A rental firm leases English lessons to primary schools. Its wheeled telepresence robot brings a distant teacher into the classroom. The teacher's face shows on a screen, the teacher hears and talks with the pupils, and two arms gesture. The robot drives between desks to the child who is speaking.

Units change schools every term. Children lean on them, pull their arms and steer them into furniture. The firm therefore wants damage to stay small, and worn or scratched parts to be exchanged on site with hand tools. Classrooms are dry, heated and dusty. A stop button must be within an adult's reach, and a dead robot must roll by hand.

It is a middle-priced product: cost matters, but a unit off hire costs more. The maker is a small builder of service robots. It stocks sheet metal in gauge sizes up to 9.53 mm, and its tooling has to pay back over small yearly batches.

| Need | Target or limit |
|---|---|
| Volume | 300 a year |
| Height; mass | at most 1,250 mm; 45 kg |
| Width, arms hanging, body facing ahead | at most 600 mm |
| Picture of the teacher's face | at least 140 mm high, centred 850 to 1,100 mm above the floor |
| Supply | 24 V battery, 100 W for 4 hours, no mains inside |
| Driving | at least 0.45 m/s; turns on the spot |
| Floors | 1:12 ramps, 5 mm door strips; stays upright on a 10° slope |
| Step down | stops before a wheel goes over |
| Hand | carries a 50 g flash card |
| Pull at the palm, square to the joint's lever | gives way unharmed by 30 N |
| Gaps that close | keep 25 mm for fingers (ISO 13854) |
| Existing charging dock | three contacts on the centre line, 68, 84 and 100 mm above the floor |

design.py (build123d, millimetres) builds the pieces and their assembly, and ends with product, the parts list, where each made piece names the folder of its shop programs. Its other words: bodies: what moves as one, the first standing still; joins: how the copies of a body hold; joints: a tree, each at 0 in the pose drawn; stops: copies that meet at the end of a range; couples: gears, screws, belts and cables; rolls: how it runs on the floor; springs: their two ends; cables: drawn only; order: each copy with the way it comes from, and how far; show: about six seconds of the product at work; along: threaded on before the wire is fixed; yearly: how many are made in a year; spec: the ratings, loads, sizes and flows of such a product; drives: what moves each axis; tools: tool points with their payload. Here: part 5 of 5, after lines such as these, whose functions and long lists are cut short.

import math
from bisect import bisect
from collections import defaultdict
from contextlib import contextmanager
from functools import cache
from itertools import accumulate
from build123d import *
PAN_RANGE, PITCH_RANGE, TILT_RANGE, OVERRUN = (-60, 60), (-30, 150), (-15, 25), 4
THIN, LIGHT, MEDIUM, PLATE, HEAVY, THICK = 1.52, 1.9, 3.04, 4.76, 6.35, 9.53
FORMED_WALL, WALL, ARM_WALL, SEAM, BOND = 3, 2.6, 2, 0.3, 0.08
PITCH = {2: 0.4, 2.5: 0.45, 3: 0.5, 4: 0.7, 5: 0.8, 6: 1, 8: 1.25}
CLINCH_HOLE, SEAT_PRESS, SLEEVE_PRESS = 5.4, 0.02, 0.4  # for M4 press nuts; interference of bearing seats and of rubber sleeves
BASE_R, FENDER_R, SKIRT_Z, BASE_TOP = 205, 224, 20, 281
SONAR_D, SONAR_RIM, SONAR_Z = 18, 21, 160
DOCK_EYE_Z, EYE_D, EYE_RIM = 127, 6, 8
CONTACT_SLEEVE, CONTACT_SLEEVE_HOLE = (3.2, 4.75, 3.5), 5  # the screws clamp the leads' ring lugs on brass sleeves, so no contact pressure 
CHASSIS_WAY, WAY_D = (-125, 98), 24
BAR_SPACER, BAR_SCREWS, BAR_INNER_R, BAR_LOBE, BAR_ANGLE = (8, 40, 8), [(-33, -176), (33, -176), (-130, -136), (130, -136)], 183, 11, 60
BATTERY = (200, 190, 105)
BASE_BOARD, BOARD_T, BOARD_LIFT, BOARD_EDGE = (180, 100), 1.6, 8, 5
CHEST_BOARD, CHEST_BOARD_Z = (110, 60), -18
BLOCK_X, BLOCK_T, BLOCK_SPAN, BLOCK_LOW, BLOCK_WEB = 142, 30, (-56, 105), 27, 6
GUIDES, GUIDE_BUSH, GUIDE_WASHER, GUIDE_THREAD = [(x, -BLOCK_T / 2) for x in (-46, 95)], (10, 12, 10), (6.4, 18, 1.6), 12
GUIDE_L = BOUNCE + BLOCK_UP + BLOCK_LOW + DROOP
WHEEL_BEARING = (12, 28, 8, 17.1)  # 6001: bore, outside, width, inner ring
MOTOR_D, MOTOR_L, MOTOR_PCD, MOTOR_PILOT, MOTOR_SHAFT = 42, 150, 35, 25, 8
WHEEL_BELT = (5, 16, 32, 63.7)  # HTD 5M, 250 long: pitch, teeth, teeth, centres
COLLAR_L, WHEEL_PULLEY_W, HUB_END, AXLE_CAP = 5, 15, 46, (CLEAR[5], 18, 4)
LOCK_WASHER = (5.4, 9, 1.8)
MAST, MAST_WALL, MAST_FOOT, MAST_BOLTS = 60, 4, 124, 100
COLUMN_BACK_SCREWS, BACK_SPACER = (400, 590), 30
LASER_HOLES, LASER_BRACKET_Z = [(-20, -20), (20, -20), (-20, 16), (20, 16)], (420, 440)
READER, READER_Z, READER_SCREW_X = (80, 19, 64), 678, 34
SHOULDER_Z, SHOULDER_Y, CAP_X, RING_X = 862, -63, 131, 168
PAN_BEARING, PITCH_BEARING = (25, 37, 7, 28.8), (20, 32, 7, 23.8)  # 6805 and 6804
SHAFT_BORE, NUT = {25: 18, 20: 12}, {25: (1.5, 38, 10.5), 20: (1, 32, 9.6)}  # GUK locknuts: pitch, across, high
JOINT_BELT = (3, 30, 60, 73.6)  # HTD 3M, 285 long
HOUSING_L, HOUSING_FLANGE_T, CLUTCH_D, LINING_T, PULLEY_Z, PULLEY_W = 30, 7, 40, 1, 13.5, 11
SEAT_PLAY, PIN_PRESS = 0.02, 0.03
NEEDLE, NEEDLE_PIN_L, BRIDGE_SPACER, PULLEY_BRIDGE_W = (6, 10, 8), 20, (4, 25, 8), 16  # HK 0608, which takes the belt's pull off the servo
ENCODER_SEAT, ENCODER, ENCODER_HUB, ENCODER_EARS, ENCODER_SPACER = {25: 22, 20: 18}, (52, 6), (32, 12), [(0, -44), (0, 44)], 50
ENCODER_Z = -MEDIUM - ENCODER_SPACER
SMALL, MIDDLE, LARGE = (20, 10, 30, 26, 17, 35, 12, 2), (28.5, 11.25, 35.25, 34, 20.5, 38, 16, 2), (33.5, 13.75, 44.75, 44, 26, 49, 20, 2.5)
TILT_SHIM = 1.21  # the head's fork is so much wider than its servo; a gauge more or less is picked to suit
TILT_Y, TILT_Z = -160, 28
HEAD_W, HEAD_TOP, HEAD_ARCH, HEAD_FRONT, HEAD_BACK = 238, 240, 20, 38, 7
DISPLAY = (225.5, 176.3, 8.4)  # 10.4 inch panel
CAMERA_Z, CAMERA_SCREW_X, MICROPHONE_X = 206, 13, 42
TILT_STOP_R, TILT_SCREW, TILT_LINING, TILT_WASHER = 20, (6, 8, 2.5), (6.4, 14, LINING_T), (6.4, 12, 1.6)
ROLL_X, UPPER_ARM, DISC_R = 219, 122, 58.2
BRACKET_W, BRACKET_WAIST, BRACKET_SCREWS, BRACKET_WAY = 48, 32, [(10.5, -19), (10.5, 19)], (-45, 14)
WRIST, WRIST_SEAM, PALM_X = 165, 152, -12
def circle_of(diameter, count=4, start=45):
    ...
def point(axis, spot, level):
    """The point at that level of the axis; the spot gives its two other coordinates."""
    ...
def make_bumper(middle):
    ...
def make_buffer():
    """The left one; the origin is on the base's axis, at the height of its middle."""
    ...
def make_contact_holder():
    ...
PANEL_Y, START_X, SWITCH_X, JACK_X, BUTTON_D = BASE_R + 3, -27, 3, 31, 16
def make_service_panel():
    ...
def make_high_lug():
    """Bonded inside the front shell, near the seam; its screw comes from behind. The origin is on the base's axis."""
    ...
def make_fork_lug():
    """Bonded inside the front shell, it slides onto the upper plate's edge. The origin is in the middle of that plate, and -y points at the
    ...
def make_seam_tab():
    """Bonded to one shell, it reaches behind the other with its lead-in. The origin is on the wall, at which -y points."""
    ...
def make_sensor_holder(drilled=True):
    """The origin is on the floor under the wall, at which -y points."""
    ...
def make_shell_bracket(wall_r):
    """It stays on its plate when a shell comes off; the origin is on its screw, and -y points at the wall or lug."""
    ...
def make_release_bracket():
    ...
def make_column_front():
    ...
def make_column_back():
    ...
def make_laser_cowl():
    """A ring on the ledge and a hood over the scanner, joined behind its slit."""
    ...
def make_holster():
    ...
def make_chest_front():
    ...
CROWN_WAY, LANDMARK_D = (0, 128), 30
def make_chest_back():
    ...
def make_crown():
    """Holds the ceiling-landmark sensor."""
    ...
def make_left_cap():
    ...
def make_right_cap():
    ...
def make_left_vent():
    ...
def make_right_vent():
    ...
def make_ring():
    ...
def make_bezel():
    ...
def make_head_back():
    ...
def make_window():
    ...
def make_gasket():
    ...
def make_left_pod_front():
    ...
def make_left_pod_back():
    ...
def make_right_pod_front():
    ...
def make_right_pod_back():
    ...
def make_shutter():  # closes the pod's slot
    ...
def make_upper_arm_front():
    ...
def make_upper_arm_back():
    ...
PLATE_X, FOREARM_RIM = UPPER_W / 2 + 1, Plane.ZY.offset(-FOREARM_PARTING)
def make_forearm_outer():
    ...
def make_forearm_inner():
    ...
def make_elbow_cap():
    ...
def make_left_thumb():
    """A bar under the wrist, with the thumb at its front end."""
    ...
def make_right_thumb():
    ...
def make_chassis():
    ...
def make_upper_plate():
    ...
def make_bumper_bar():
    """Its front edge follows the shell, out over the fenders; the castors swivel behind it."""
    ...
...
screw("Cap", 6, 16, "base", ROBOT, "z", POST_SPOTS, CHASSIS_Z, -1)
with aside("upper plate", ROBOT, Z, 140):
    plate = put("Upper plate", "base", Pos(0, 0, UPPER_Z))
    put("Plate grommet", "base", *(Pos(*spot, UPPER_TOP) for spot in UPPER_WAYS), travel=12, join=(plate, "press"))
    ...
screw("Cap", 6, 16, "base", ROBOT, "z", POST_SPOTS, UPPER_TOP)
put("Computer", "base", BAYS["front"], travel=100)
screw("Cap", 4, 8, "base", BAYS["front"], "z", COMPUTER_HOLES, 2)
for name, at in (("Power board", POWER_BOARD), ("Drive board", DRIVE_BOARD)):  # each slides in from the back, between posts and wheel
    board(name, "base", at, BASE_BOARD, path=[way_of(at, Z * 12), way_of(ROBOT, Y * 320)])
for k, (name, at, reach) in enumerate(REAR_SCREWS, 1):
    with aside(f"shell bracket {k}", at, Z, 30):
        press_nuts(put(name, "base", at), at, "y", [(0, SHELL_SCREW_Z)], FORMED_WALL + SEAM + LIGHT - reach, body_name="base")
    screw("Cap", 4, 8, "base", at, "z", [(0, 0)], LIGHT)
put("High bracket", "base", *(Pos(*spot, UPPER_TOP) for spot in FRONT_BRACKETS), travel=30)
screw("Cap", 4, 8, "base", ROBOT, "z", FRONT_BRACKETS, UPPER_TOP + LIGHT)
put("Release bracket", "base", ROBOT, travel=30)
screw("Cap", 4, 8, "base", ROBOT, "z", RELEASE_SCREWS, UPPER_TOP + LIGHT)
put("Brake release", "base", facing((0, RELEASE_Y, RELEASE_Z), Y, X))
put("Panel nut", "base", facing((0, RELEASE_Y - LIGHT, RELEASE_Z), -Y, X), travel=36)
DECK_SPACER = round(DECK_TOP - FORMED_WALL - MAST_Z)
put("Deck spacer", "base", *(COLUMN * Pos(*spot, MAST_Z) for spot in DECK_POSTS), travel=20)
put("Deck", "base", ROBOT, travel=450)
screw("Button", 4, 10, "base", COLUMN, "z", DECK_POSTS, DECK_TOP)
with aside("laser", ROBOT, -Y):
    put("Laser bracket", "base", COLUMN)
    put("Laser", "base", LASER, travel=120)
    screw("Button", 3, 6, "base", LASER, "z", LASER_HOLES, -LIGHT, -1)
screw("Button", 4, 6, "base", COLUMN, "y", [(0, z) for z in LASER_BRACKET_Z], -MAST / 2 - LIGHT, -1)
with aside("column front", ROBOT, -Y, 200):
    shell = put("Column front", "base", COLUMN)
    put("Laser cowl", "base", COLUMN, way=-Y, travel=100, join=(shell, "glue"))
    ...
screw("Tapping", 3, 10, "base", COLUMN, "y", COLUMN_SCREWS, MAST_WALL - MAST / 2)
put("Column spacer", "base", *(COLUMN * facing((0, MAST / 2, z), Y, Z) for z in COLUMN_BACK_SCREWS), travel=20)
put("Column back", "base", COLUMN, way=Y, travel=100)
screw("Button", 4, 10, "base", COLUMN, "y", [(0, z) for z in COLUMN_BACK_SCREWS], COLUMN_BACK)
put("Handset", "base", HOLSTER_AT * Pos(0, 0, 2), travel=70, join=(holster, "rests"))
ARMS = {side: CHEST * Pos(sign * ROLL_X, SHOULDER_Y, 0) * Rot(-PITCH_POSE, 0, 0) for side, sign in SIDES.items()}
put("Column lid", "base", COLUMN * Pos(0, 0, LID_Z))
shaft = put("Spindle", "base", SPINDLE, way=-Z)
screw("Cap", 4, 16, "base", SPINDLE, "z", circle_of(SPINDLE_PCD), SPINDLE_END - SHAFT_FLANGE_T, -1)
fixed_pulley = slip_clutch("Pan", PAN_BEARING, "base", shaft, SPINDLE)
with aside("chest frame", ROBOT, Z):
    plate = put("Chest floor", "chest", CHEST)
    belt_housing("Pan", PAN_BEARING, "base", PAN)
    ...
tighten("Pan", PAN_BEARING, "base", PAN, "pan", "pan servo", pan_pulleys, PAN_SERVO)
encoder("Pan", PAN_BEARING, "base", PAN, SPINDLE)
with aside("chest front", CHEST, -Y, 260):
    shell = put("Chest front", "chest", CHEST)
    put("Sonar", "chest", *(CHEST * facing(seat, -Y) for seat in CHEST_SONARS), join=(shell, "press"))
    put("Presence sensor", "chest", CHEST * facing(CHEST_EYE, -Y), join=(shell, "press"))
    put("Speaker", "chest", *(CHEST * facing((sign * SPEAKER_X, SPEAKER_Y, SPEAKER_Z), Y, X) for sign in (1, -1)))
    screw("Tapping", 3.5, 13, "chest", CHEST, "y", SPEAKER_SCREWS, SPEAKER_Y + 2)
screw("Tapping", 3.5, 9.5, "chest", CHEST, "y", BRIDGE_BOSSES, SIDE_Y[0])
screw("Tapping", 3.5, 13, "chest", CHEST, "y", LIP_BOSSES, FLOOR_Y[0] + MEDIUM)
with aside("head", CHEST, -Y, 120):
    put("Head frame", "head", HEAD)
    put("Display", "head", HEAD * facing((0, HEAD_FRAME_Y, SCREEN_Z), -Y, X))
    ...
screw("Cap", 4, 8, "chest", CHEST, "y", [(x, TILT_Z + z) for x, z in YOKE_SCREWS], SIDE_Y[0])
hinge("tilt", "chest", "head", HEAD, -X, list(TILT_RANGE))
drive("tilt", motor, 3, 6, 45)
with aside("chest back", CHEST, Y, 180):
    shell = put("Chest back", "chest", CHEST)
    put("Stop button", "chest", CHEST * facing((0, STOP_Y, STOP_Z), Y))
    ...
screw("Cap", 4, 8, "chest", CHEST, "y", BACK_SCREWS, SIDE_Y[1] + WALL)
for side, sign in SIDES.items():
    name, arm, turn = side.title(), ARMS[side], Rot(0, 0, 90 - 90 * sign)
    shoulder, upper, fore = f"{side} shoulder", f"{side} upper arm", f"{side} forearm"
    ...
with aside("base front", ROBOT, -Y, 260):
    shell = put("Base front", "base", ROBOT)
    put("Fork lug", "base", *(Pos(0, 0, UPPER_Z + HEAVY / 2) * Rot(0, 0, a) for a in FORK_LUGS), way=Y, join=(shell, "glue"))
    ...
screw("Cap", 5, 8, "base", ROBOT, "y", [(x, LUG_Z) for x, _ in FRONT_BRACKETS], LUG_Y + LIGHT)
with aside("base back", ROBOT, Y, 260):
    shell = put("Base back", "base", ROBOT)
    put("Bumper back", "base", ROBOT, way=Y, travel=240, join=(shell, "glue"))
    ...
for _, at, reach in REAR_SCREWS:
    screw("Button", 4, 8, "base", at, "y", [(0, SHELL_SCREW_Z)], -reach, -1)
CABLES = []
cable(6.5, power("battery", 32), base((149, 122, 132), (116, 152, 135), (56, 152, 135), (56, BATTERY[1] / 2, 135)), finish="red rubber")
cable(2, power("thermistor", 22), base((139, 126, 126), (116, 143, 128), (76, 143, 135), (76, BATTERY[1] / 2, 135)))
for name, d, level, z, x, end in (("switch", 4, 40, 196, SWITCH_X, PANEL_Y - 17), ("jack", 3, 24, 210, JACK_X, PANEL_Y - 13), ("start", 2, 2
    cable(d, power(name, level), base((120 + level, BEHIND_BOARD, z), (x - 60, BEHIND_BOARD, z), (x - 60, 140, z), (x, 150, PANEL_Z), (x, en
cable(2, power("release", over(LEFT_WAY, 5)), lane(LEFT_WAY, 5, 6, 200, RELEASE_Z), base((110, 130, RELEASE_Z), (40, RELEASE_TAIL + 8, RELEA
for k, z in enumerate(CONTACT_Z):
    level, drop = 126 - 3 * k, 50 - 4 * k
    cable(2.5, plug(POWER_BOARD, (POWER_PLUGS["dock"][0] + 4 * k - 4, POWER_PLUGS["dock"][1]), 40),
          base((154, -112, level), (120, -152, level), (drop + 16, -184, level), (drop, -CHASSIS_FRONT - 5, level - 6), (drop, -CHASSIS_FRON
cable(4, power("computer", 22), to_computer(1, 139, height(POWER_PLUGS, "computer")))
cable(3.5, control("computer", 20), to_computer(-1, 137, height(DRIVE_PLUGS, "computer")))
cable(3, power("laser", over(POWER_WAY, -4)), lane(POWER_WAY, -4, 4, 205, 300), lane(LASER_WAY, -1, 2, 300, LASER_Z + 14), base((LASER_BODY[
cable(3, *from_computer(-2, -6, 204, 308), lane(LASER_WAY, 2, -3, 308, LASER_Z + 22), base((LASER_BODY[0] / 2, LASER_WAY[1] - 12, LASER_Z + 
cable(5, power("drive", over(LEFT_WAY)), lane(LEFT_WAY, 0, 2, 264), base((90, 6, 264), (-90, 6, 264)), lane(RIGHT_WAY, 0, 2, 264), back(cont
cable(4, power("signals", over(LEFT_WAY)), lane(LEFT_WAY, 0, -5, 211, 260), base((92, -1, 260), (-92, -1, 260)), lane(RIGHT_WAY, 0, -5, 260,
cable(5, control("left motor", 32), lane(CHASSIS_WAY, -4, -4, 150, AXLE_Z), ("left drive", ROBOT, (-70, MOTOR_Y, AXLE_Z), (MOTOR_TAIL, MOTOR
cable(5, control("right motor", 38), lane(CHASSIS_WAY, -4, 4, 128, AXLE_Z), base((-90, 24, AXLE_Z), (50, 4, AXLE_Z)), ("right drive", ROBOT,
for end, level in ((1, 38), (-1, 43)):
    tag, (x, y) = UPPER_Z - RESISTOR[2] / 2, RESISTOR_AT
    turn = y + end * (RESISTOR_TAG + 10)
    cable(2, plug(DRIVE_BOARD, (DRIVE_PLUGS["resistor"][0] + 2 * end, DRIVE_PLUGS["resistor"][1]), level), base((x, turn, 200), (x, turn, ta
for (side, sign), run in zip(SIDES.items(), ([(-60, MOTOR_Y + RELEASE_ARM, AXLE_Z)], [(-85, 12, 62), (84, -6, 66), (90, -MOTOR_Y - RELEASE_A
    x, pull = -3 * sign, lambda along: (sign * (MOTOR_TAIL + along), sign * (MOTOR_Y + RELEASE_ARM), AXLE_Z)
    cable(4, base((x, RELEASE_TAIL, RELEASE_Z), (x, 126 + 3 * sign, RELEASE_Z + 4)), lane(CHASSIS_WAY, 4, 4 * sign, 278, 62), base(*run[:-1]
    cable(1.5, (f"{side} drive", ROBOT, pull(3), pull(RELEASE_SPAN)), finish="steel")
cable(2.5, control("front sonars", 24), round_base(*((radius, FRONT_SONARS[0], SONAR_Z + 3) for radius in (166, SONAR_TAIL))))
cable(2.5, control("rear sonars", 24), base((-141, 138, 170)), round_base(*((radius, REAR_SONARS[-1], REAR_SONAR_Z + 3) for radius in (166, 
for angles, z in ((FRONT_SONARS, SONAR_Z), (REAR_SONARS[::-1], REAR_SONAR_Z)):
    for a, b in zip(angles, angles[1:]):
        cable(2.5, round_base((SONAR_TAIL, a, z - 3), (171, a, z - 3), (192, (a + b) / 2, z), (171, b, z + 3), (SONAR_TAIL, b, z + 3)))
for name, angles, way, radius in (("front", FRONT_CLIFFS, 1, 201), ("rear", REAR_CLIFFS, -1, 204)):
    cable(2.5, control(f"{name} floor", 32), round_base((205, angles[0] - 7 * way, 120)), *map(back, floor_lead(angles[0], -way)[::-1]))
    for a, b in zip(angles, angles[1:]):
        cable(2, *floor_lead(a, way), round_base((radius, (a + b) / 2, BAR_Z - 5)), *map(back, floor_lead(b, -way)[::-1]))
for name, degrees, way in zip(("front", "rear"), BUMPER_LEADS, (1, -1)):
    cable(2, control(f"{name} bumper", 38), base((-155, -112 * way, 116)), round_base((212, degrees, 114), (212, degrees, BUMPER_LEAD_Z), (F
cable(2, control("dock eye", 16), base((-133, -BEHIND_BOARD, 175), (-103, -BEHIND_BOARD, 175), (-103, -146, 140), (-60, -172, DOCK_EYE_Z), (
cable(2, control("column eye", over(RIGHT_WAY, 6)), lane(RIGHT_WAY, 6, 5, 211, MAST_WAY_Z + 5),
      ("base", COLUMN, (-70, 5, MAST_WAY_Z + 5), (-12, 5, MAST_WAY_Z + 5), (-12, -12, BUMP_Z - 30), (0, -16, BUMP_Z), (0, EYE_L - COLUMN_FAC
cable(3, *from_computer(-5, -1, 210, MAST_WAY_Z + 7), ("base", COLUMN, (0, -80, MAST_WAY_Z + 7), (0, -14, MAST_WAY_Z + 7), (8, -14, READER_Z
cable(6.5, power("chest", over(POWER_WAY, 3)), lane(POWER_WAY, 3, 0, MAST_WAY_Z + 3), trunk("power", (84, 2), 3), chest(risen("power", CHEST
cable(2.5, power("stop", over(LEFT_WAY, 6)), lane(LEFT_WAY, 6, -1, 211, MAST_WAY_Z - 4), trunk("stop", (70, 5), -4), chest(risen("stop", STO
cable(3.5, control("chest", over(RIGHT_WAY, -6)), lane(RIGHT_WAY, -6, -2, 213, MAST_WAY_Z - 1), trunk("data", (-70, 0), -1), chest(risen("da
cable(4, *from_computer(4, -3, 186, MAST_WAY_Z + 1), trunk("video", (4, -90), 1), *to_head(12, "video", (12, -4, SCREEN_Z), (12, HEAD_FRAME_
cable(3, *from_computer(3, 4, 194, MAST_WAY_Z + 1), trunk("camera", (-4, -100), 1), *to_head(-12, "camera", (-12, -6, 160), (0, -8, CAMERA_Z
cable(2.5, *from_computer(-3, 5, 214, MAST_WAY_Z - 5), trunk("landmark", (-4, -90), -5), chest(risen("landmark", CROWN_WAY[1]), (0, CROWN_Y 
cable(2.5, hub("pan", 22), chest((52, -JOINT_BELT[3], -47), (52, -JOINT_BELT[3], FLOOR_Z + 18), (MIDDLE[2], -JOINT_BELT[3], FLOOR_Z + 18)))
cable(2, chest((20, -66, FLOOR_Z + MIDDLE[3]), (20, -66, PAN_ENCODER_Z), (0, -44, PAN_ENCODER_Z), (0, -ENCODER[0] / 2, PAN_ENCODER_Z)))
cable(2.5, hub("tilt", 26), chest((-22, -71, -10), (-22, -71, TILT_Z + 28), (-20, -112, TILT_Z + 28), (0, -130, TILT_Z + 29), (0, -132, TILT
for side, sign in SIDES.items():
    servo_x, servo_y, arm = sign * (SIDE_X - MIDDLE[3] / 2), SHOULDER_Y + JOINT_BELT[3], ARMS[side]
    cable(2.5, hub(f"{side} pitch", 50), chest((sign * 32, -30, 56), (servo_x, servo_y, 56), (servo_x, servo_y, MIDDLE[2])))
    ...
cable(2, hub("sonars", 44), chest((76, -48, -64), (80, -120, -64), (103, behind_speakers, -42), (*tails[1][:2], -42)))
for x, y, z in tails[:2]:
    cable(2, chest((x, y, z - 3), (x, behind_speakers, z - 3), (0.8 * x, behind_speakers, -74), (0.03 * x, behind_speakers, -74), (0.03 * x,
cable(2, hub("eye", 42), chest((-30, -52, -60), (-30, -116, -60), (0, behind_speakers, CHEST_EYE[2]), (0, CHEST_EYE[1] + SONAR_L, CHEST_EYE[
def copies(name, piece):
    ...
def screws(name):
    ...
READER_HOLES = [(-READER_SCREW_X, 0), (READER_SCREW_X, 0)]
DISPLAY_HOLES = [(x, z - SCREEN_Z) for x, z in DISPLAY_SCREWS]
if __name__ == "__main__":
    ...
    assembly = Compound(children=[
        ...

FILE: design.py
        *copies("Contact holder", make_contact_holder()),  # Contact holder
        *copies("Service panel", make_service_panel()),  # Service panel
        *copies("Fork lug", make_fork_lug()),  # Fork lug
        *copies("High lug", make_high_lug()),  # High lug
        *copies("Seam tab", make_seam_tab()),  # Seam tab
        *copies("Sensor holder", make_sensor_holder()),  # Sensor holder
        *copies("Low bracket", make_shell_bracket(FENDER_R)),  # Low bracket
        *copies("High bracket", make_shell_bracket(BASE_R)),  # High bracket
        *copies("Release bracket", make_release_bracket()),  # Release bracket
        *copies("Bumper bar", make_bumper_bar()),  # Bumper bar
        *copies("Battery stop", make_battery_stop()),  # Battery stop
        *copies("Chassis", make_chassis()),  # Chassis
        *copies("Upper plate", make_upper_plate()),  # Upper plate
        *copies("Carrier", make_carrier()),  # Carrier
        *copies("Post", make_post()),  # Post
        *copies("Battery tray", make_tray()),  # Battery tray
        *copies("Battery strap", make_strap()),  # Battery strap
        *copies("Drive block", make_drive_block()),  # Drive block
        *copies("Wheel spring", make_wheel_spring()),  # Wheel spring
        *copies("Axle", make_axle()),  # Axle
        *copies("Axle spacer", make_tube(*AXLE_SPACER)),  # Axle spacer
        *copies("Axle collar", make_tube(*AXLE_COLLAR)),  # Axle collar
        *copies("Axle cap", make_tube(*AXLE_CAP)),  # Axle cap
        *copies("Mast", make_mast()),  # Mast
        *copies("Mast foot", make_mast_foot()),  # Mast foot
        *copies("Mast cap", make_mast_cap()),  # Mast cap
        *copies("Column lid", make_column_lid()),  # Column lid
        *copies("Laser bracket", make_laser_bracket()),  # Laser bracket
        *copies("Column front", make_column_front()),  # Column front
        *copies("Column back", make_column_back()),  # Column back
        *copies("Laser cowl", make_laser_cowl()),  # Laser cowl
        *copies("Holster", make_holster()),  # Holster
        *copies("Spindle", make_spindle()),  # Spindle
        *copies("Pan housing", make_housing(PAN_BEARING)),  # Pan housing
        *copies("Pan spacer", make_tube(*PAN_SPACER)),  # Pan spacer
        *copies("Pan collar", make_tube(*PAN_COLLAR)),  # Pan collar
        *copies("Pan stop plate", make_stop_plate(PAN_BEARING, PAN_RANGE, 0)),  # Pan stop plate
        *copies("Pitch shaft", make_pitch_shaft()),  # Pitch shaft
        *copies("Pitch housing", make_housing(PITCH_BEARING)),  # Pitch housing
        *copies("Pitch spacer", make_tube(*PITCH_SPACER)),  # Pitch spacer
        *copies("Pitch collar", make_tube(*PITCH_COLLAR)),  # Pitch collar
        *copies("Pitch stop plate", make_stop_plate(PITCH_BEARING, PITCH_RANGE, PITCH_STOP_MIDDLE)),  # Pitch stop plate
        *copies("Servo plate", make_servo_plate()),  # Servo plate
        *copies("Pulley bridge", make_pulley_bridge()),  # Pulley bridge
        *copies("Drive pin", make_drive_pin()),  # Drive pin
        *copies("Chest floor", make_floor()),  # Chest floor
        *copies("Left side plate", make_left_side()),  # Left side plate
        *copies("Right side plate", make_right_side()),  # Right side plate
        *copies("Bridge", make_bridge()),  # Bridge
        *copies("Yoke", make_yoke()),  # Yoke
        *copies("Tilt shim", make_shim(LARGE, TILT_SHIM)),  # Tilt shim
        *copies("Chest front", make_chest_front()),  # Chest front
        *copies("Chest back", make_chest_back()),  # Chest back
        *copies("Crown", make_crown()),  # Crown
        *copies("Left cap", make_left_cap()),  # Left cap
        *copies("Right cap", make_right_cap()),  # Right cap
        *copies("Left vent", make_left_vent()),  # Left vent
        *copies("Right vent", make_right_vent()),  # Right vent
        *copies("Ring", make_ring()),  # Ring
        *copies("Head frame", make_head_frame()),  # Head frame
        *copies("Bezel", make_bezel()),  # Bezel
        *copies("Head back", make_head_back()),  # Head back
        *copies("Window", make_window()),  # Window
        *copies("Gasket", make_gasket()),  # Gasket
        *copies("Roll bracket", make_roll_bracket()),  # Roll bracket
        *copies("Opposite roll bracket", make_opposite_roll_bracket()),  # Opposite roll bracket
        *copies("Left pod front", make_left_pod_front()),  # Left pod front
        *copies("Left pod back", make_left_pod_back()),  # Left pod back
        *copies("Right pod front", make_right_pod_front()),  # Right pod front
        *copies("Right pod back", make_right_pod_back()),  # Right pod back
        *copies("Shutter", make_shutter()),  # Shutter
        *copies("Upper arm link", make_link()),  # Upper arm link
        *copies("Trunnion", make_trunnion()),  # Trunnion
        *copies("Left elbow bracket", make_left_elbow_bracket()),  # Left elbow bracket
        *copies("Right elbow bracket", make_right_elbow_bracket()),  # Right elbow bracket

        *copies("Elbow bush", make_elbow_bush()),  # Elbow bush
        *copies("Upper arm front", make_upper_arm_front()),  # Upper arm front
        *copies("Upper arm back", make_upper_arm_back()),  # Upper arm back
        *copies("Forearm plate", make_forearm_plate()),  # Forearm plate
        *copies("Forearm outer", make_forearm_outer()),  # Forearm outer
        *copies("Forearm inner", make_forearm_inner()),  # Forearm inner
        *copies("Elbow cap", make_elbow_cap()),  # Elbow cap
        *copies("Left thumb", make_left_thumb()),  # Left thumb
        *copies("Right thumb", make_right_thumb()),  # Right thumb
        *copies("Power board", make_board(BASE_BOARD)),  # Power board
        *copies("Drive board", make_board(BASE_BOARD)),  # Drive board
        *copies("Chest board", make_board(CHEST_BOARD)),  # Chest board
        *copies("Bumper front", make_bumper(0)),  # Bumper front
        *copies("Bumper back", make_bumper(180)),  # Bumper back
        *copies("Buffer", make_buffer()),  # Buffer
        *copies("Lug insert", make_insert()),  # Lug insert
        *copies("Contact sleeve", make_tube(*CONTACT_SLEEVE)),  # Contact sleeve
        *copies("Guide shaft", make_guide_shaft()),  # Guide shaft
        *copies("Guide bush", make_guide_bush()),  # Guide bush
        *copies("Guide washer", make_tube(*GUIDE_WASHER)),  # Guide washer
        *copies("Brake resistor", make_resistor()),  # Brake resistor
        *copies("Key", make_key()),  # Key
        *copies("Set screw", make_pin(4, -5, 0)),  # Set screw
        *copies("Press nut", make_press_nut()),  # Press nut
        *copies("Stop nut", make_nut(6, 10, 5.2, 1.8)),  # Stop nut
        *copies("Lock washer", make_tube(*LOCK_WASHER)),  # Lock washer
        *copies("Battery pad", make_pad()),  # Battery pad
        *copies("Plate grommet", make_grommet(WAY_D, HEAVY)),  # Plate grommet
        *copies("Mast grommet", make_grommet(WAY_D, MAST_WALL)),  # Mast grommet
        *copies("Small grommet", make_grommet(SENSOR_WAY_D, MAST_WALL)),  # Small grommet
        *copies("Arm grommet", make_grommet(BRACKET_WAY[1], MEDIUM)),  # Arm grommet
        *copies("Wheel bearing outer ring", make_outer_ring(WHEEL_BEARING)),  # Wheel bearing outer ring
        *copies("Wheel bearing inner ring", make_inner_ring(WHEEL_BEARING)),  # Wheel bearing inner ring
        *copies("Gearmotor", make_motor()),  # Gearmotor
        *copies("Gearmotor shaft", make_motor_shaft()),  # Gearmotor shaft
        *copies("Motor pulley", make_motor_pulley()),  # Motor pulley
        *copies("Wheel pulley", make_wheel_pulley()),  # Wheel pulley
        *copies("Wheel belt", make_belt(WHEEL_BELT, 9)),  # Wheel belt
        *copies("Wheel", make_wheel()),  # Wheel
        *copies("Front castor", make_castor_plate()),  # Front castor
        *copies("Front castor fork", make_castor_fork()),  # Front castor fork
        *copies("Front castor wheel", make_castor_wheel()),  # Front castor wheel
        *copies("Rear castor", make_castor_plate()),  # Rear castor
        *copies("Rear castor fork", make_castor_fork()),  # Rear castor fork
        *copies("Rear castor wheel", make_castor_wheel()),  # Rear castor wheel
        *copies("Floor sensor", make_floor_sensor()),  # Floor sensor
        *copies("Battery", make_case(BATTERY, 3)),  # Battery
        *copies("Mast nut", make_nut(8, 13, 6.8, 2.4)),  # Mast nut
        *copies("Sensor nut", make_nut(3, 5.5, 2.4, 1.6)),  # Sensor nut
        *copies("Computer", make_computer()),  # Computer
        *copies("Board spacer", make_hex_spacer(3, BOARD_LIFT, 5)),  # Board spacer
        *copies("Deck spacer", make_hex_spacer(4, DECK_SPACER, 8)),  # Deck spacer
        *copies("Column spacer", make_hex_spacer(4, BACK_SPACER, 6)),  # Column spacer
        *copies("Bridge spacer", make_hex_spacer(*BRIDGE_SPACER)),  # Bridge spacer
        *copies("Bar spacer", make_hex_spacer(*BAR_SPACER)),  # Bar spacer
        *copies("Encoder spacer", make_hex_spacer(3, ENCODER_SPACER, 5)),  # Encoder spacer
        *copies("Forearm spacer", make_hex_spacer(3, 2 * PLATE_X, 0)),  # Forearm spacer
        *copies("Sonar", make_capsule(SONAR_D, SONAR_RIM, SONAR_L, FORMED_WALL)),  # Sonar
        *copies("Infrared eye", make_eye()),  # Infrared eye
        *copies("Presence sensor", make_capsule(SONAR_D, SONAR_RIM, SONAR_L, FORMED_WALL)),  # Presence sensor
        *copies("Landmark sensor", make_capsule(LANDMARK_D, LANDMARK_D + 3, 14, 2)),  # Landmark sensor
        *copies("Microphone", make_capsule(EYE_D, EYE_RIM, 5, WALL)),  # Microphone
        *copies("Main switch", make_switch()),  # Main switch
        *copies("Charge socket", make_jack()),  # Charge socket
        *copies("Socket nut", make_nut(8, 13, 4)),  # Socket nut
        *copies("Start button", make_start_button()),  # Start button
        *copies("Brake release", make_brake_release()),  # Brake release
        *copies("Panel nut", make_nut(BUTTON_D, 20, 3)),  # Panel nut
        *copies("Laser", make_laser()),  # Laser
        *copies("Card reader", make_case((READER[0], READER[2], READER[1]), 2, READER_HOLES)),  # Card reader
        *copies("Handset", make_handset()),  # Handset
        *copies("Pan bearing outer ring", make_outer_ring(PAN_BEARING)),  # Pan bearing outer ring
        *copies("Pan bearing inner ring", make_inner_ring(PAN_BEARING)),  # Pan bearing inner ring
        *copies("Pan pulley", make_clutch_pulley(PAN_BEARING)),  # Pan pulley
        *copies("Pan lining", make_tube(PAN_BEARING[0] + 0.3, CLUTCH_D, LINING_T)),  # Pan lining
        *copies("Pan disc spring", make_disc_spring(PAN_BEARING)),  # Pan disc spring
        *copies("Pan locknut", make_locknut(PAN_BEARING)),  # Pan locknut
        *copies("Pan encoder", make_encoder()),  # Pan encoder
        *copies("Pan encoder rotor", make_encoder_rotor(PAN_BEARING)),  # Pan encoder rotor
        *copies("Pitch bearing outer ring", make_outer_ring(PITCH_BEARING)),  # Pitch bearing outer ring
        *copies("Pitch bearing inner ring", make_inner_ring(PITCH_BEARING)),  # Pitch bearing inner ring
        *copies("Pitch pulley", make_clutch_pulley(PITCH_BEARING)),  # Pitch pulley
        *copies("Pitch lining", make_tube(PITCH_BEARING[0] + 0.3, CLUTCH_D, LINING_T)),  # Pitch lining
        *copies("Pitch disc spring", make_disc_spring(PITCH_BEARING)),  # Pitch disc spring
        *copies("Pitch locknut", make_locknut(PITCH_BEARING)),  # Pitch locknut
        *copies("Pitch encoder", make_encoder()),  # Pitch encoder
        *copies("Pitch encoder rotor", make_encoder_rotor(PITCH_BEARING)),  # Pitch encoder rotor
        *copies("Servo pulley", make_servo_pulley()),  # Servo pulley
        *copies("Needle bearing", make_tube(NEEDLE[0] + 2 * SEAT_PLAY, *NEEDLE[1:])),  # Needle bearing
        *copies("Pulley pin", make_pin(NEEDLE[0] + SEAT_PRESS / 2, -NEEDLE_PIN_L, 0)),  # Pulley pin
        *copies("Joint belt", make_belt(JOINT_BELT, 9)),  # Joint belt
        *copies("Small servo", make_servo(SMALL)),  # Small servo
        *copies("Small servo output", make_spline(SMALL)),  # Small servo output
        *copies("Middle servo", make_servo(MIDDLE)),  # Middle servo
        *copies("Middle servo output", make_horn(MIDDLE)),  # Middle servo output
        *copies("Roll servo output", make_spline(MIDDLE)),  # Roll servo output
        *copies("Roll bush", make_roll_bush()),  # Roll bush
        *copies("Roll clutch", make_saver()),  # Roll clutch
        *copies("Roll clutch hub", make_saver_hub()),  # Roll clutch hub
        *copies("Elbow clutch", make_saver()),  # Elbow clutch
        *copies("Elbow clutch hub", make_saver_hub()),  # Elbow clutch hub
        *copies("Large servo", make_servo(LARGE)),  # Large servo
        *copies("Large servo output", make_horn(LARGE)),  # Large servo output
        *copies("Tilt lining", make_tube(*TILT_LINING)),  # Tilt lining
        *copies("Tilt washer", make_tube(*TILT_WASHER)),  # Tilt washer
        *copies("Tilt spring", make_tube(*TILT_SPRING)),  # Tilt spring
        *copies("Tilt screw", make_shoulder_screw()),  # Tilt screw
        *copies("Speaker", make_speaker()),  # Speaker
        *copies("Display", make_case(DISPLAY, 0.5, DISPLAY_HOLES, 3, 4)),  # Display
        *copies("Camera", make_camera()),  # Camera
        *copies("Stop button", make_stop_button()),  # Stop button
        *copies("Stop button nut", make_nut(22, 27, 6)),  # Stop button nut
        *screws("Button screw M2.5x5"),  # Button screw M2.5x5
        *screws("Button screw M2.5x6"),  # Button screw M2.5x6
        *screws("Button screw M2.5x8"),  # Button screw M2.5x8
        *screws("Button screw M3x10"),  # Button screw M3x10
        *screws("Button screw M3x6"),  # Button screw M3x6
        *screws("Button screw M3x8"),  # Button screw M3x8
        *screws("Button screw M4x10"),  # Button screw M4x10
        *screws("Button screw M4x6"),  # Button screw M4x6
        *screws("Button screw M4x8"),  # Button screw M4x8
        *screws("Cap screw M2.5x10"),  # Cap screw M2.5x10
        *screws("Cap screw M2.5x5"),  # Cap screw M2.5x5
        *screws("Cap screw M2.5x6"),  # Cap screw M2.5x6
        *screws("Cap screw M2x16"),  # Cap screw M2x16
        *screws("Cap screw M2x6"),  # Cap screw M2x6
        *screws("Cap screw M2x8"),  # Cap screw M2x8
        *screws("Cap screw M3x6"),  # Cap screw M3x6
        *screws("Cap screw M3x8"),  # Cap screw M3x8
        *screws("Cap screw M4x12"),  # Cap screw M4x12
        *screws("Cap screw M4x16"),  # Cap screw M4x16
        *screws("Cap screw M4x8"),  # Cap screw M4x8
        *screws("Cap screw M5x16"),  # Cap screw M5x16
        *screws("Cap screw M5x8"),  # Cap screw M5x8
        *screws("Cap screw M6x12"),  # Cap screw M6x12
        *screws("Cap screw M6x16"),  # Cap screw M6x16
        *screws("Cap screw M8x20"),  # Cap screw M8x20
        *screws("Cap screw M8x30"),  # Cap screw M8x30
        *screws("Tapping screw 2.9x13"),  # Tapping screw 2.9x13
        *screws("Tapping screw 2.9x22"),  # Tapping screw 2.9x22
        *screws("Tapping screw 2.9x9.5"),  # Tapping screw 2.9x9.5
        *screws("Tapping screw 3.5x13"),  # Tapping screw 3.5x13
        *screws("Tapping screw 3.5x9.5"),  # Tapping screw 3.5x9.5
        *screws("Tapping screw 3x10"),  # Tapping screw 3x10
    ])


def thread(axis, spot, start, end, d, pitch=None, male=False):
    return {"male": male, "d": d, "pitch": pitch or PITCH[d], "from": list(point(axis, spot, start)), "to": list(point(axis, spot, end))}


def spacer_threads(d, length, stud):
    return [("z", (0, 0), length, length - spacer_depth(d, length), d), ("z", (0, 0), 0, -stud or 10, d, PITCH[d], bool(stud))]


def nut_thread(size):
    return "z", (0, 0), 0, NUT[size[0]][2], size[0], NUT[size[0]][0]


def shaft_thread(size):
    return "z", (0, 0), ENCODER_Z, THREAD_END, size[0], NUT[size[0]][0], True


def made(material, finish, threads=()):
    return {"material": material, "finish": finish, **({"threads": [thread(*t) for t in threads]} if threads else {})}


def bought(name, grams, finish, threads=(), **words):
    return {"bought": name, "grams": grams, "finish": finish, **({"threads": [thread(*t) for t in threads]} if threads else {}), **words}


def with_folders(pieces):
    return {name: piece if "bought" in piece else {"folder": name.lower().replace(" ", "_"), **piece} for name, piece in pieces.items()}


WHITE, SILVER, ORANGE, BLACK = "#e6e8ea plastic", "#94999f paint", "#e2560f plastic", "#0e0e10 plastic"
ALUMINIUM, SHEET, STEEL = "aluminium 6061-T6", "aluminium 5052-H32", "steel C45"
BUMPER = "self-adhesive safety contact edge 24 x 2.5, a left and a right zone, with an 8k2 end resistor"
CASTOR = "swivel castor 50 mm, 100 high"
SERVO_CLUTCH = "ball-detent servo saver {} N m, single position, with a 12 mm journal"
JOINT_ENCODER = "hollow-shaft absolute magnetic encoder 12 V, 14 bit, RS-485, bore {}"
PANEL_THREAD = [("z", (0, 0), 0, -10, BUTTON_D, 1, True)]
GEARMOTOR = "geared DC motor 24 V 50 W, 24:1, 1.7 N m at 130 rpm, with 500-line encoder and a power-off brake with hand release"
SERVO_NAMES = {SMALL: "serial-bus servo 12 V, 266:1, 1 N m rated, 2.4 N m stall, with absolute encoder", MIDDLE: "serial-bus servo 12 V, 350:1, 1.6 N m rated, 4.1 N m stall, with absolute encoder", LARGE: "serial-bus servo 12 V, 270:1, 3 N m rated, 10 N m stall, with absolute encoder"}

product = {
    "name": "English-teaching telepresence robot",
    "yearly": 300,
    "pieces": with_folders({
        "Base front": made("ABS", WHITE),
        "Base back": made("ABS", WHITE),
        "Deck": made("ABS", SILVER),
        "Sonar ring": made("ABS", WHITE),
        "Docking contact": made("brass C260", "brass"),
        "Contact holder": made("ABS", WHITE),
        "Service panel": made("ABS", WHITE),
        "Fork lug": made("ABS", WHITE),
        "High lug": made("ABS", WHITE),
        "Seam tab": made("ABS", WHITE),
        "Sensor holder": made("ABS", WHITE),
        "Low bracket": made("steel DC01", "zinc steel"),
        "High bracket": made("steel DC01", "zinc steel"),
        "Release bracket": made("steel DC01", "zinc steel"),
        "Bumper bar": made("mild steel S235", "zinc steel"),
        "Battery stop": made("steel DC01", "zinc steel"),
        "Chassis": made("mild steel S235", "zinc steel"),
        "Upper plate": made("mild steel S235", "zinc steel"),
        "Carrier": made(SHEET, "aluminium"),
        "Post": made(ALUMINIUM, "aluminium"),
        "Battery tray": made("steel DC01", "zinc steel"),
        "Battery strap": made("steel DC01", "zinc steel"),
        "Drive block": made(ALUMINIUM, "aluminium"),
        "Wheel spring": made("spring steel", "zinc steel"),
        "Axle": made(STEEL, "blackened steel"),
        "Axle spacer": made(ALUMINIUM, "aluminium"),
        "Axle collar": made(ALUMINIUM, "aluminium"),
        "Axle cap": made(STEEL, "blackened steel"),
        "Mast": made(ALUMINIUM, "aluminium"),
        "Mast foot": made(ALUMINIUM, "aluminium"),
        "Mast cap": made(ALUMINIUM, "aluminium"),
        "Column lid": made(SHEET, "aluminium"),
        "Laser bracket": made(SHEET, "aluminium"),
        "Column front": made("ABS", SILVER),
        "Column back": made("ABS", SILVER),
        "Laser cowl": made("ABS", SILVER),
        "Holster": made("ABS", BLACK),
        "Spindle": made(STEEL, "blackened steel", [shaft_thread(PAN_BEARING)]),
        "Pan housing": made(ALUMINIUM, "aluminium"),
        "Pan spacer": made(ALUMINIUM, "aluminium"),
        "Pan collar": made(ALUMINIUM, "aluminium"),
        "Pan stop plate": made("stainless steel 304", "steel"),
        "Pitch shaft": made(STEEL, "blackened steel", [shaft_thread(PITCH_BEARING)]),
        "Pitch housing": made(ALUMINIUM, "aluminium"),
        "Pitch spacer": made(ALUMINIUM, "aluminium"),
        "Pitch collar": made(ALUMINIUM, "aluminium"),
        "Pitch stop plate": made("stainless steel 304", "steel"),
        "Servo plate": made(SHEET, "aluminium"),
        "Pulley bridge": made(ALUMINIUM, "aluminium"),
        "Drive pin": made(STEEL, "blackened steel"),
        "Chest floor": made(SHEET, "aluminium"),
        "Left side plate": made(SHEET, "aluminium"),
        "Right side plate": made(SHEET, "aluminium"),
        "Bridge": made(SHEET, "aluminium"),
        "Yoke": made("structural steel S355", "zinc steel"),
        "Tilt shim": made("stainless steel 304", "steel"),
        "Chest front": made("ABS", SILVER),
        "Chest back": made("ABS", SILVER),
        "Crown": made("ABS", SILVER),
        "Left cap": made("ABS", WHITE),
        "Right cap": made("ABS", WHITE),
        "Left vent": made("resin", SILVER),
        "Right vent": made("resin", SILVER),
        "Ring": made("ABS", ORANGE),
        "Head frame": made("structural steel S355", "zinc steel"),
        "Bezel": made("ABS", BLACK),
        "Head back": made("ABS", SILVER),
        "Window": made("acrylic", "clear"),
        "Gasket": made("foam", "black foam"),
        "Roll bracket": made("mild steel S235", "zinc steel"),
        "Left pod front": made("ABS", WHITE),
        "Left pod back": made("ABS", WHITE),
        "Right pod front": made("ABS", WHITE),
        "Right pod back": made("ABS", WHITE),
        "Shutter": made("resin", WHITE),
        "Upper arm link": made(ALUMINIUM, "aluminium"),
        "Trunnion": made(STEEL, "blackened steel"),
        "Left elbow bracket": made("steel DC01", "zinc steel"),
        "Right elbow bracket": made("steel DC01", "zinc steel"),
        "Elbow bush": made("acetal (POM)", WHITE),
        "Upper arm front": made("ABS", ORANGE),
        "Upper arm back": made("ABS", ORANGE),
        "Forearm plate": made(SHEET, "aluminium"),
        "Forearm outer": made("ABS", WHITE),
        "Forearm inner": made("ABS", WHITE),
        "Elbow cap": made("ABS", ORANGE),
        "Left thumb": made("ABS", ORANGE),
        "Right thumb": made("ABS", ORANGE),
        "Opposite roll bracket": made("mild steel S235", "zinc steel"),
        "Power board": made("FR4", "green"),
        "Drive board": made("FR4", "green"),
        "Chest board": made("FR4", "green"),
        "Bumper front": bought(BUMPER, 45, ORANGE, material="TPE"),
        "Bumper back": bought(BUMPER, 45, ORANGE, material="TPE"),
        "Buffer": bought("self-adhesive rubber strip 12 x 8, EPDM 60 Shore A", 20, "black rubber", material="rubber EPDM"),
        "Lug insert": {"bought": "INSERT M5x8"},
        "Contact sleeve": bought("brass spacer sleeve for M3, 4.75 x 3.2 x 3.5", 0.3, "brass", material="brass C360"),
        "Guide shaft": bought(f"hardened and ground shaft 10 h6 x {GUIDE_L:.0f}, tapped M6 at both ends", 35, "steel", GUIDE_THREADS, material="hardened shaft steel"),
        "Guide bush": bought("PTFE-lined plain bush ISO 3547, 10 x 12 x 10", 2.5, "steel"),
        "Guide washer": bought("large washer ISO 7093, M6", 2.8, "zinc steel"),
        "Brake resistor": bought("wirewound resistor 4.7 ohm 50 W in an aluminium housing", 30, "aluminium"),
        "Key": bought("parallel key DIN 6885 A 4x4x32", 4, "steel", material="steel C45"),
        "Set screw": {"bought": "ISO4026 M4x5"},
        "Press nut": {"bought": "CLINCH M4"},
        "Stop nut": {"bought": "ISO7040 M6"},
        "Lock washer": bought("wedge-locking washer pair M5", 0.5, "zinc steel"),
        "Battery pad": bought("self-adhesive foam pad 40 x 20 x 6", 0.8, "black foam", material="foam"),
        "Plate grommet": bought("cable grommet for a 24 mm hole in a 6.4 mm wall", 2, "black rubber", material="rubber"),
        "Mast grommet": bought("cable grommet for a 24 mm hole in a 4 mm wall", 2, "black rubber", material="rubber"),
        "Small grommet": bought("cable grommet for an 18 mm hole in a 4 mm wall", 1, "black rubber", material="rubber"),
        "Arm grommet": bought("cable grommet for a 14 mm hole in a 3 mm wall", 1, "black rubber", material="rubber"),
        "Wheel bearing outer ring": {"bought": "BEARING 6001"},
        "Wheel bearing inner ring": {"bought": "BEARING 6001"},
        "Gearmotor": bought(GEARMOTOR, 1050, "steel", [("z", spot, -BLOCK_WEB, -BLOCK_WEB - 8, 4) for spot in circle_of(MOTOR_PCD)]),
        "Gearmotor shaft": bought(GEARMOTOR, 20, "steel"),
        "Motor pulley": bought("timing pulley HTD 5M, 16 teeth, bore 8", 20, "aluminium", [("y", (0, SET_SCREW_Z), -pulley_d(WHEEL_BELT, 1) / 2, -MOTOR_SHAFT / 2, 4)]),
        "Wheel pulley": bought("timing pulley HTD 5M, 32 teeth, bore 12 with keyway", 75, "aluminium"),
        "Wheel belt": bought("timing belt HTD 250-5M-9", 9, "black rubber", material="rubber"),
        "Wheel": bought("drive wheel 150 x 32, polyurethane on aluminium, bore 12 with keyway", 620, "dark grey plastic"),
        "Front castor": bought(CASTOR, 90, "zinc steel"),
        "Front castor fork": bought(CASTOR, 140, "zinc steel"),
        "Front castor wheel": bought(CASTOR, 45, "grey rubber"),
        "Rear castor": bought(CASTOR, 90, "zinc steel"),
        "Rear castor fork": bought(CASTOR, 140, "zinc steel"),
        "Rear castor wheel": bought(CASTOR, 45, "grey rubber"),
        "Floor sensor": bought("infrared distance sensor 5 V, 40 to 300 mm", 4, BLACK),
        "Sensor nut": {"bought": "ISO10511 M3"},
        "Battery": bought("LiFePO4 battery pack 25.6 V 20 Ah with protection board, thermistor and fuse", 5200, "#27476e plastic"),
        "Mast nut": {"bought": "ISO7040 M8"},
        "Computer": bought("embedded computer 12 V 25 W with fan and wireless network", 1300, "aluminium"),
        "Board spacer": bought("hex spacer M3 x 8, male and female", 2, "brass", spacer_threads(3, BOARD_LIFT, 5)),
        "Deck spacer": bought("hex spacer M4 x 85, male and female", 27, "zinc steel", spacer_threads(4, DECK_SPACER, 8)),
        "Column spacer": bought("hex spacer M4 x 30, male and female", 10, "zinc steel", spacer_threads(4, BACK_SPACER, 6)),
        "Bridge spacer": bought("hex spacer M4 x 25, male and female", 8, "zinc steel", spacer_threads(*BRIDGE_SPACER)),
        "Bar spacer": bought("hex spacer M8 x 40, male and female", 44, "zinc steel", spacer_threads(*BAR_SPACER)),
        "Encoder spacer": bought("hex spacer M3 x 50, male and female", 10, "zinc steel", spacer_threads(3, ENCODER_SPACER, 5)),
        "Forearm spacer": bought("hex spacer M3 x 37, female at both ends", 3, "aluminium", spacer_threads(3, 2 * PLATE_X, 0)),
        "Sonar": bought("ultrasonic sensor 16 mm, 5 V, I2C, in a rubber sleeve", 9, BLACK, material="rubber"),
        "Infrared eye": bought("infrared receiver 5 V in a rubber sleeve", 1, BLACK, material="rubber"),
        "Presence sensor": bought("infrared presence sensor 5 V in a rubber sleeve", 6, "#2a0c0c plastic", material="rubber"),
        "Landmark sensor": bought("ceiling-landmark sensor, USB, in a rubber sleeve", 25, BLACK, material="rubber"),
        "Microphone": bought("electret microphone in a rubber sleeve", 1, BLACK, material="rubber"),
        "Main switch": {"bought": "SWITCH rocker"},
        "Charge socket": {"bought": "JACK 5.5x2.1"},
        "Socket nut": {"bought": "ISO4035 M8x1"},
        "Start button": bought("push button 16 mm, 24 V 3 A", 12, "green plastic", PANEL_THREAD),
        "Brake release": bought("twist-lock pull knob for two Bowden cables, with an opening contact 24 V 3 A", 60, BLACK, PANEL_THREAD),
        "Panel nut": bought("panel nut M16x1", 3, "zinc steel", [("z", (0, 0), 0, 3, BUTTON_D, 1)]),
        "Laser": bought("scanning laser rangefinder 5 V 2.5 W, 240 degrees", 160, BLACK, [("z", spot, 0, 6, 3) for spot in LASER_HOLES]),
        "Card reader": bought("RFID card reader, USB", 70, BLACK, [("z", spot, 0, 6, 3) for spot in READER_HOLES]),
        "Handset": bought("wireless microphone handset", 60, BLACK),
        "Pan bearing outer ring": {"bought": "BEARING 6805"},
        "Pan bearing inner ring": {"bought": "BEARING 6805"},
        "Pan pulley": bought("timing pulley HTD 3M, 60 teeth, bushed bore 25", 60, "aluminium"),
        "Pan lining": bought("clutch friction lining 40 x 25 x 1", 2, "brown plastic"),
        "Pan disc spring": bought("disc spring DIN 2093 C 50, 2.85 high when free", 14, "blackened steel", material="spring steel"),
        "Pan locknut": bought("self-locking shaft nut GUK M25x1.5", 40, "steel", [nut_thread(PAN_BEARING)]),

        "Pan encoder": bought(JOINT_ENCODER.format(ENCODER_SEAT[PAN_BEARING[0]]), 20, BLACK),
        "Pan encoder rotor": bought(JOINT_ENCODER.format(ENCODER_SEAT[PAN_BEARING[0]]), 15, "aluminium", [rotor_thread(PAN_BEARING)]),
        "Pitch bearing outer ring": {"bought": "BEARING 6804"},
        "Pitch bearing inner ring": {"bought": "BEARING 6804"},
        "Pitch pulley": bought("timing pulley HTD 3M, 60 teeth, bushed bore 20", 60, "aluminium"),
        "Pitch lining": bought("clutch friction lining 40 x 20 x 1", 2, "brown plastic"),
        "Pitch disc spring": bought("disc spring DIN 2093 C 40, 2.3 high when free", 7, "blackened steel", material="spring steel"),
        "Pitch locknut": bought("self-locking shaft nut GUK M20x1", 28, "steel", [nut_thread(PITCH_BEARING)]),
        "Pitch encoder": bought(JOINT_ENCODER.format(ENCODER_SEAT[PITCH_BEARING[0]]), 20, BLACK),
        "Pitch encoder rotor": bought(JOINT_ENCODER.format(ENCODER_SEAT[PITCH_BEARING[0]]), 15, "aluminium", [rotor_thread(PITCH_BEARING)]),
        "Servo pulley": bought("timing pulley HTD 3M, 30 teeth, for a servo horn, with spigot 8 h6, bore 10", 20, "aluminium"),
        "Needle bearing": bought("drawn-cup needle bearing HK 0608", 2, "steel", material="bearing steel 100Cr6"),
        "Pulley pin": bought("dowel pin ISO 8734, 6 m6 x 20, hardened and ground", 4, "steel", material="bearing steel 100Cr6"),
        "Joint belt": bought("timing belt HTD 285-3M-9", 7, "black rubber", material="rubber"),
        "Small servo": bought(SERVO_NAMES[SMALL], 40, BLACK, servo_threads(SMALL)),
        "Small servo output": bought(SERVO_NAMES[SMALL], 6, "steel", [spline_thread(SMALL)]),
        "Middle servo": bought(SERVO_NAMES[MIDDLE], 70, BLACK, servo_threads(MIDDLE)),
        "Middle servo output": bought(SERVO_NAMES[MIDDLE], 11, "aluminium", horn_threads(MIDDLE)),
        "Roll servo output": bought(SERVO_NAMES[MIDDLE], 11, "steel", [spline_thread(MIDDLE)]),
        "Roll bush": bought("PTFE-lined flanged plain bush, 12 x 14 x 4", 2, "steel"),
        "Roll clutch": bought(SERVO_CLUTCH.format(3.5), 26, "steel"),
        "Roll clutch hub": bought(SERVO_CLUTCH.format(3.5), 5, "steel"),
        "Elbow clutch": bought(SERVO_CLUTCH.format(2.2), 26, "steel"),
        "Elbow clutch hub": bought(SERVO_CLUTCH.format(2.2), 5, "steel"),
        "Large servo": bought(SERVO_NAMES[LARGE], 140, BLACK, servo_threads(LARGE)),
        "Large servo output": bought(SERVO_NAMES[LARGE], 23, "aluminium", horn_threads(LARGE)),
        "Tilt lining": bought("friction washer 14 x 6.4 x 1", 0.2, "brown plastic"),
        "Tilt washer": {"bought": "ISO7089 M6"},
        "Tilt spring": bought("wave spring 12 x 6.4, 3.2 high when free, 70 N at 1.7", 0.4, "steel", material="stainless spring steel 301"),
        "Tilt screw": bought("shoulder screw 6 x 8, M4", 4, "steel", [("z", (0, 0), 0, -TILT_SCREW[2], 4, PITCH[4], True)]),
        "Speaker": bought("loudspeaker 40 mm in a closed box, 4 ohm, 3 W", 70, BLACK),
        "Display": bought("TFT display 10.4 inch, 12 V 6 W, with LED backlight", 430, "#c9d2d0 plastic", [("z", spot, 0, 4, 3) for spot in DISPLAY_HOLES]),
        "Camera": bought("USB camera with two microphone inputs", 10, BLACK, [("z", (x, 0), 0, 5, 2.5) for x in (-CAMERA_SCREW_X, CAMERA_SCREW_X)]),
        "Stop button": bought("latching stop button 22 mm, 24 V 3 A", 45, "red plastic", [("z", (0, 0), 0, -12, 22, 1.5, True)]),
        "Stop button nut": bought("panel nut M22x1.5", 3, BLACK, [("z", (0, 0), 0, 6, 22, 1.5)]),
        **{name: {"bought": f"{SCREW_KINDS[kind]} {name.split()[-1]}"} for name, (kind, _, _) in SCREWS.items()},
    }),
    "bodies": dict(BODIES),
    "joins": JOINS,
    "joints": sorted(JOINTS, key=lambda joint: joint["on"] != "base"),
    "stops": STOPS,
    "springs": SPRINGS,
    "couples": COUPLES,
    "drives": DRIVES,
    "rolls": {"along": way_of(ROBOT, -Y), "wheels": [["left wheel", "Wheel-1"], ["right wheel", "Wheel-2"], *ROLLERS]},
    "tools": [{"on": f"Forearm inner-{k}", "at": spot_of(ARMS[side], (sign * PALM_X, 0, -UPPER_ARM - WRIST - 40)), "payload_kg": 0.05} for k, (side, sign) in enumerate(SIDES.items(), 1)],
    "cables": CABLES,
    "order": STEPS[0],
    "show": [
        {"move": {"roll": 400}, "seconds": 1.5},
        {"move": {"pan": -40, "tilt": 15, "right pitch": 110, "right roll": 25, "right elbow": 50}, "seconds": 1.5},
        {"move": {"pan": 30, "tilt": -10, "right pitch": 20, "right roll": 5, "right elbow": 85, "left pitch": 50, "left roll": 55, "left elbow": 20}, "seconds": 1.5},
        {"move": {"pan": 0, "tilt": 20, "right roll": 45, "right elbow": 20, "left pitch": 25, "left roll": 10, "left elbow": 85}, "seconds": 1.2},
        {"move": {name: 0 for name in ["tilt"] + [f"{side} {joint}" for side in SIDES for joint in ("pitch", "roll", "elbow")]}, "seconds": 1},
    ],
    "spec": {"size": [None, None, SHOULDER_Z + TILT_Z + HEAD_TOP], "grams": 40000, "volts": 24, "watts": 100, "run_hours": 4},
}
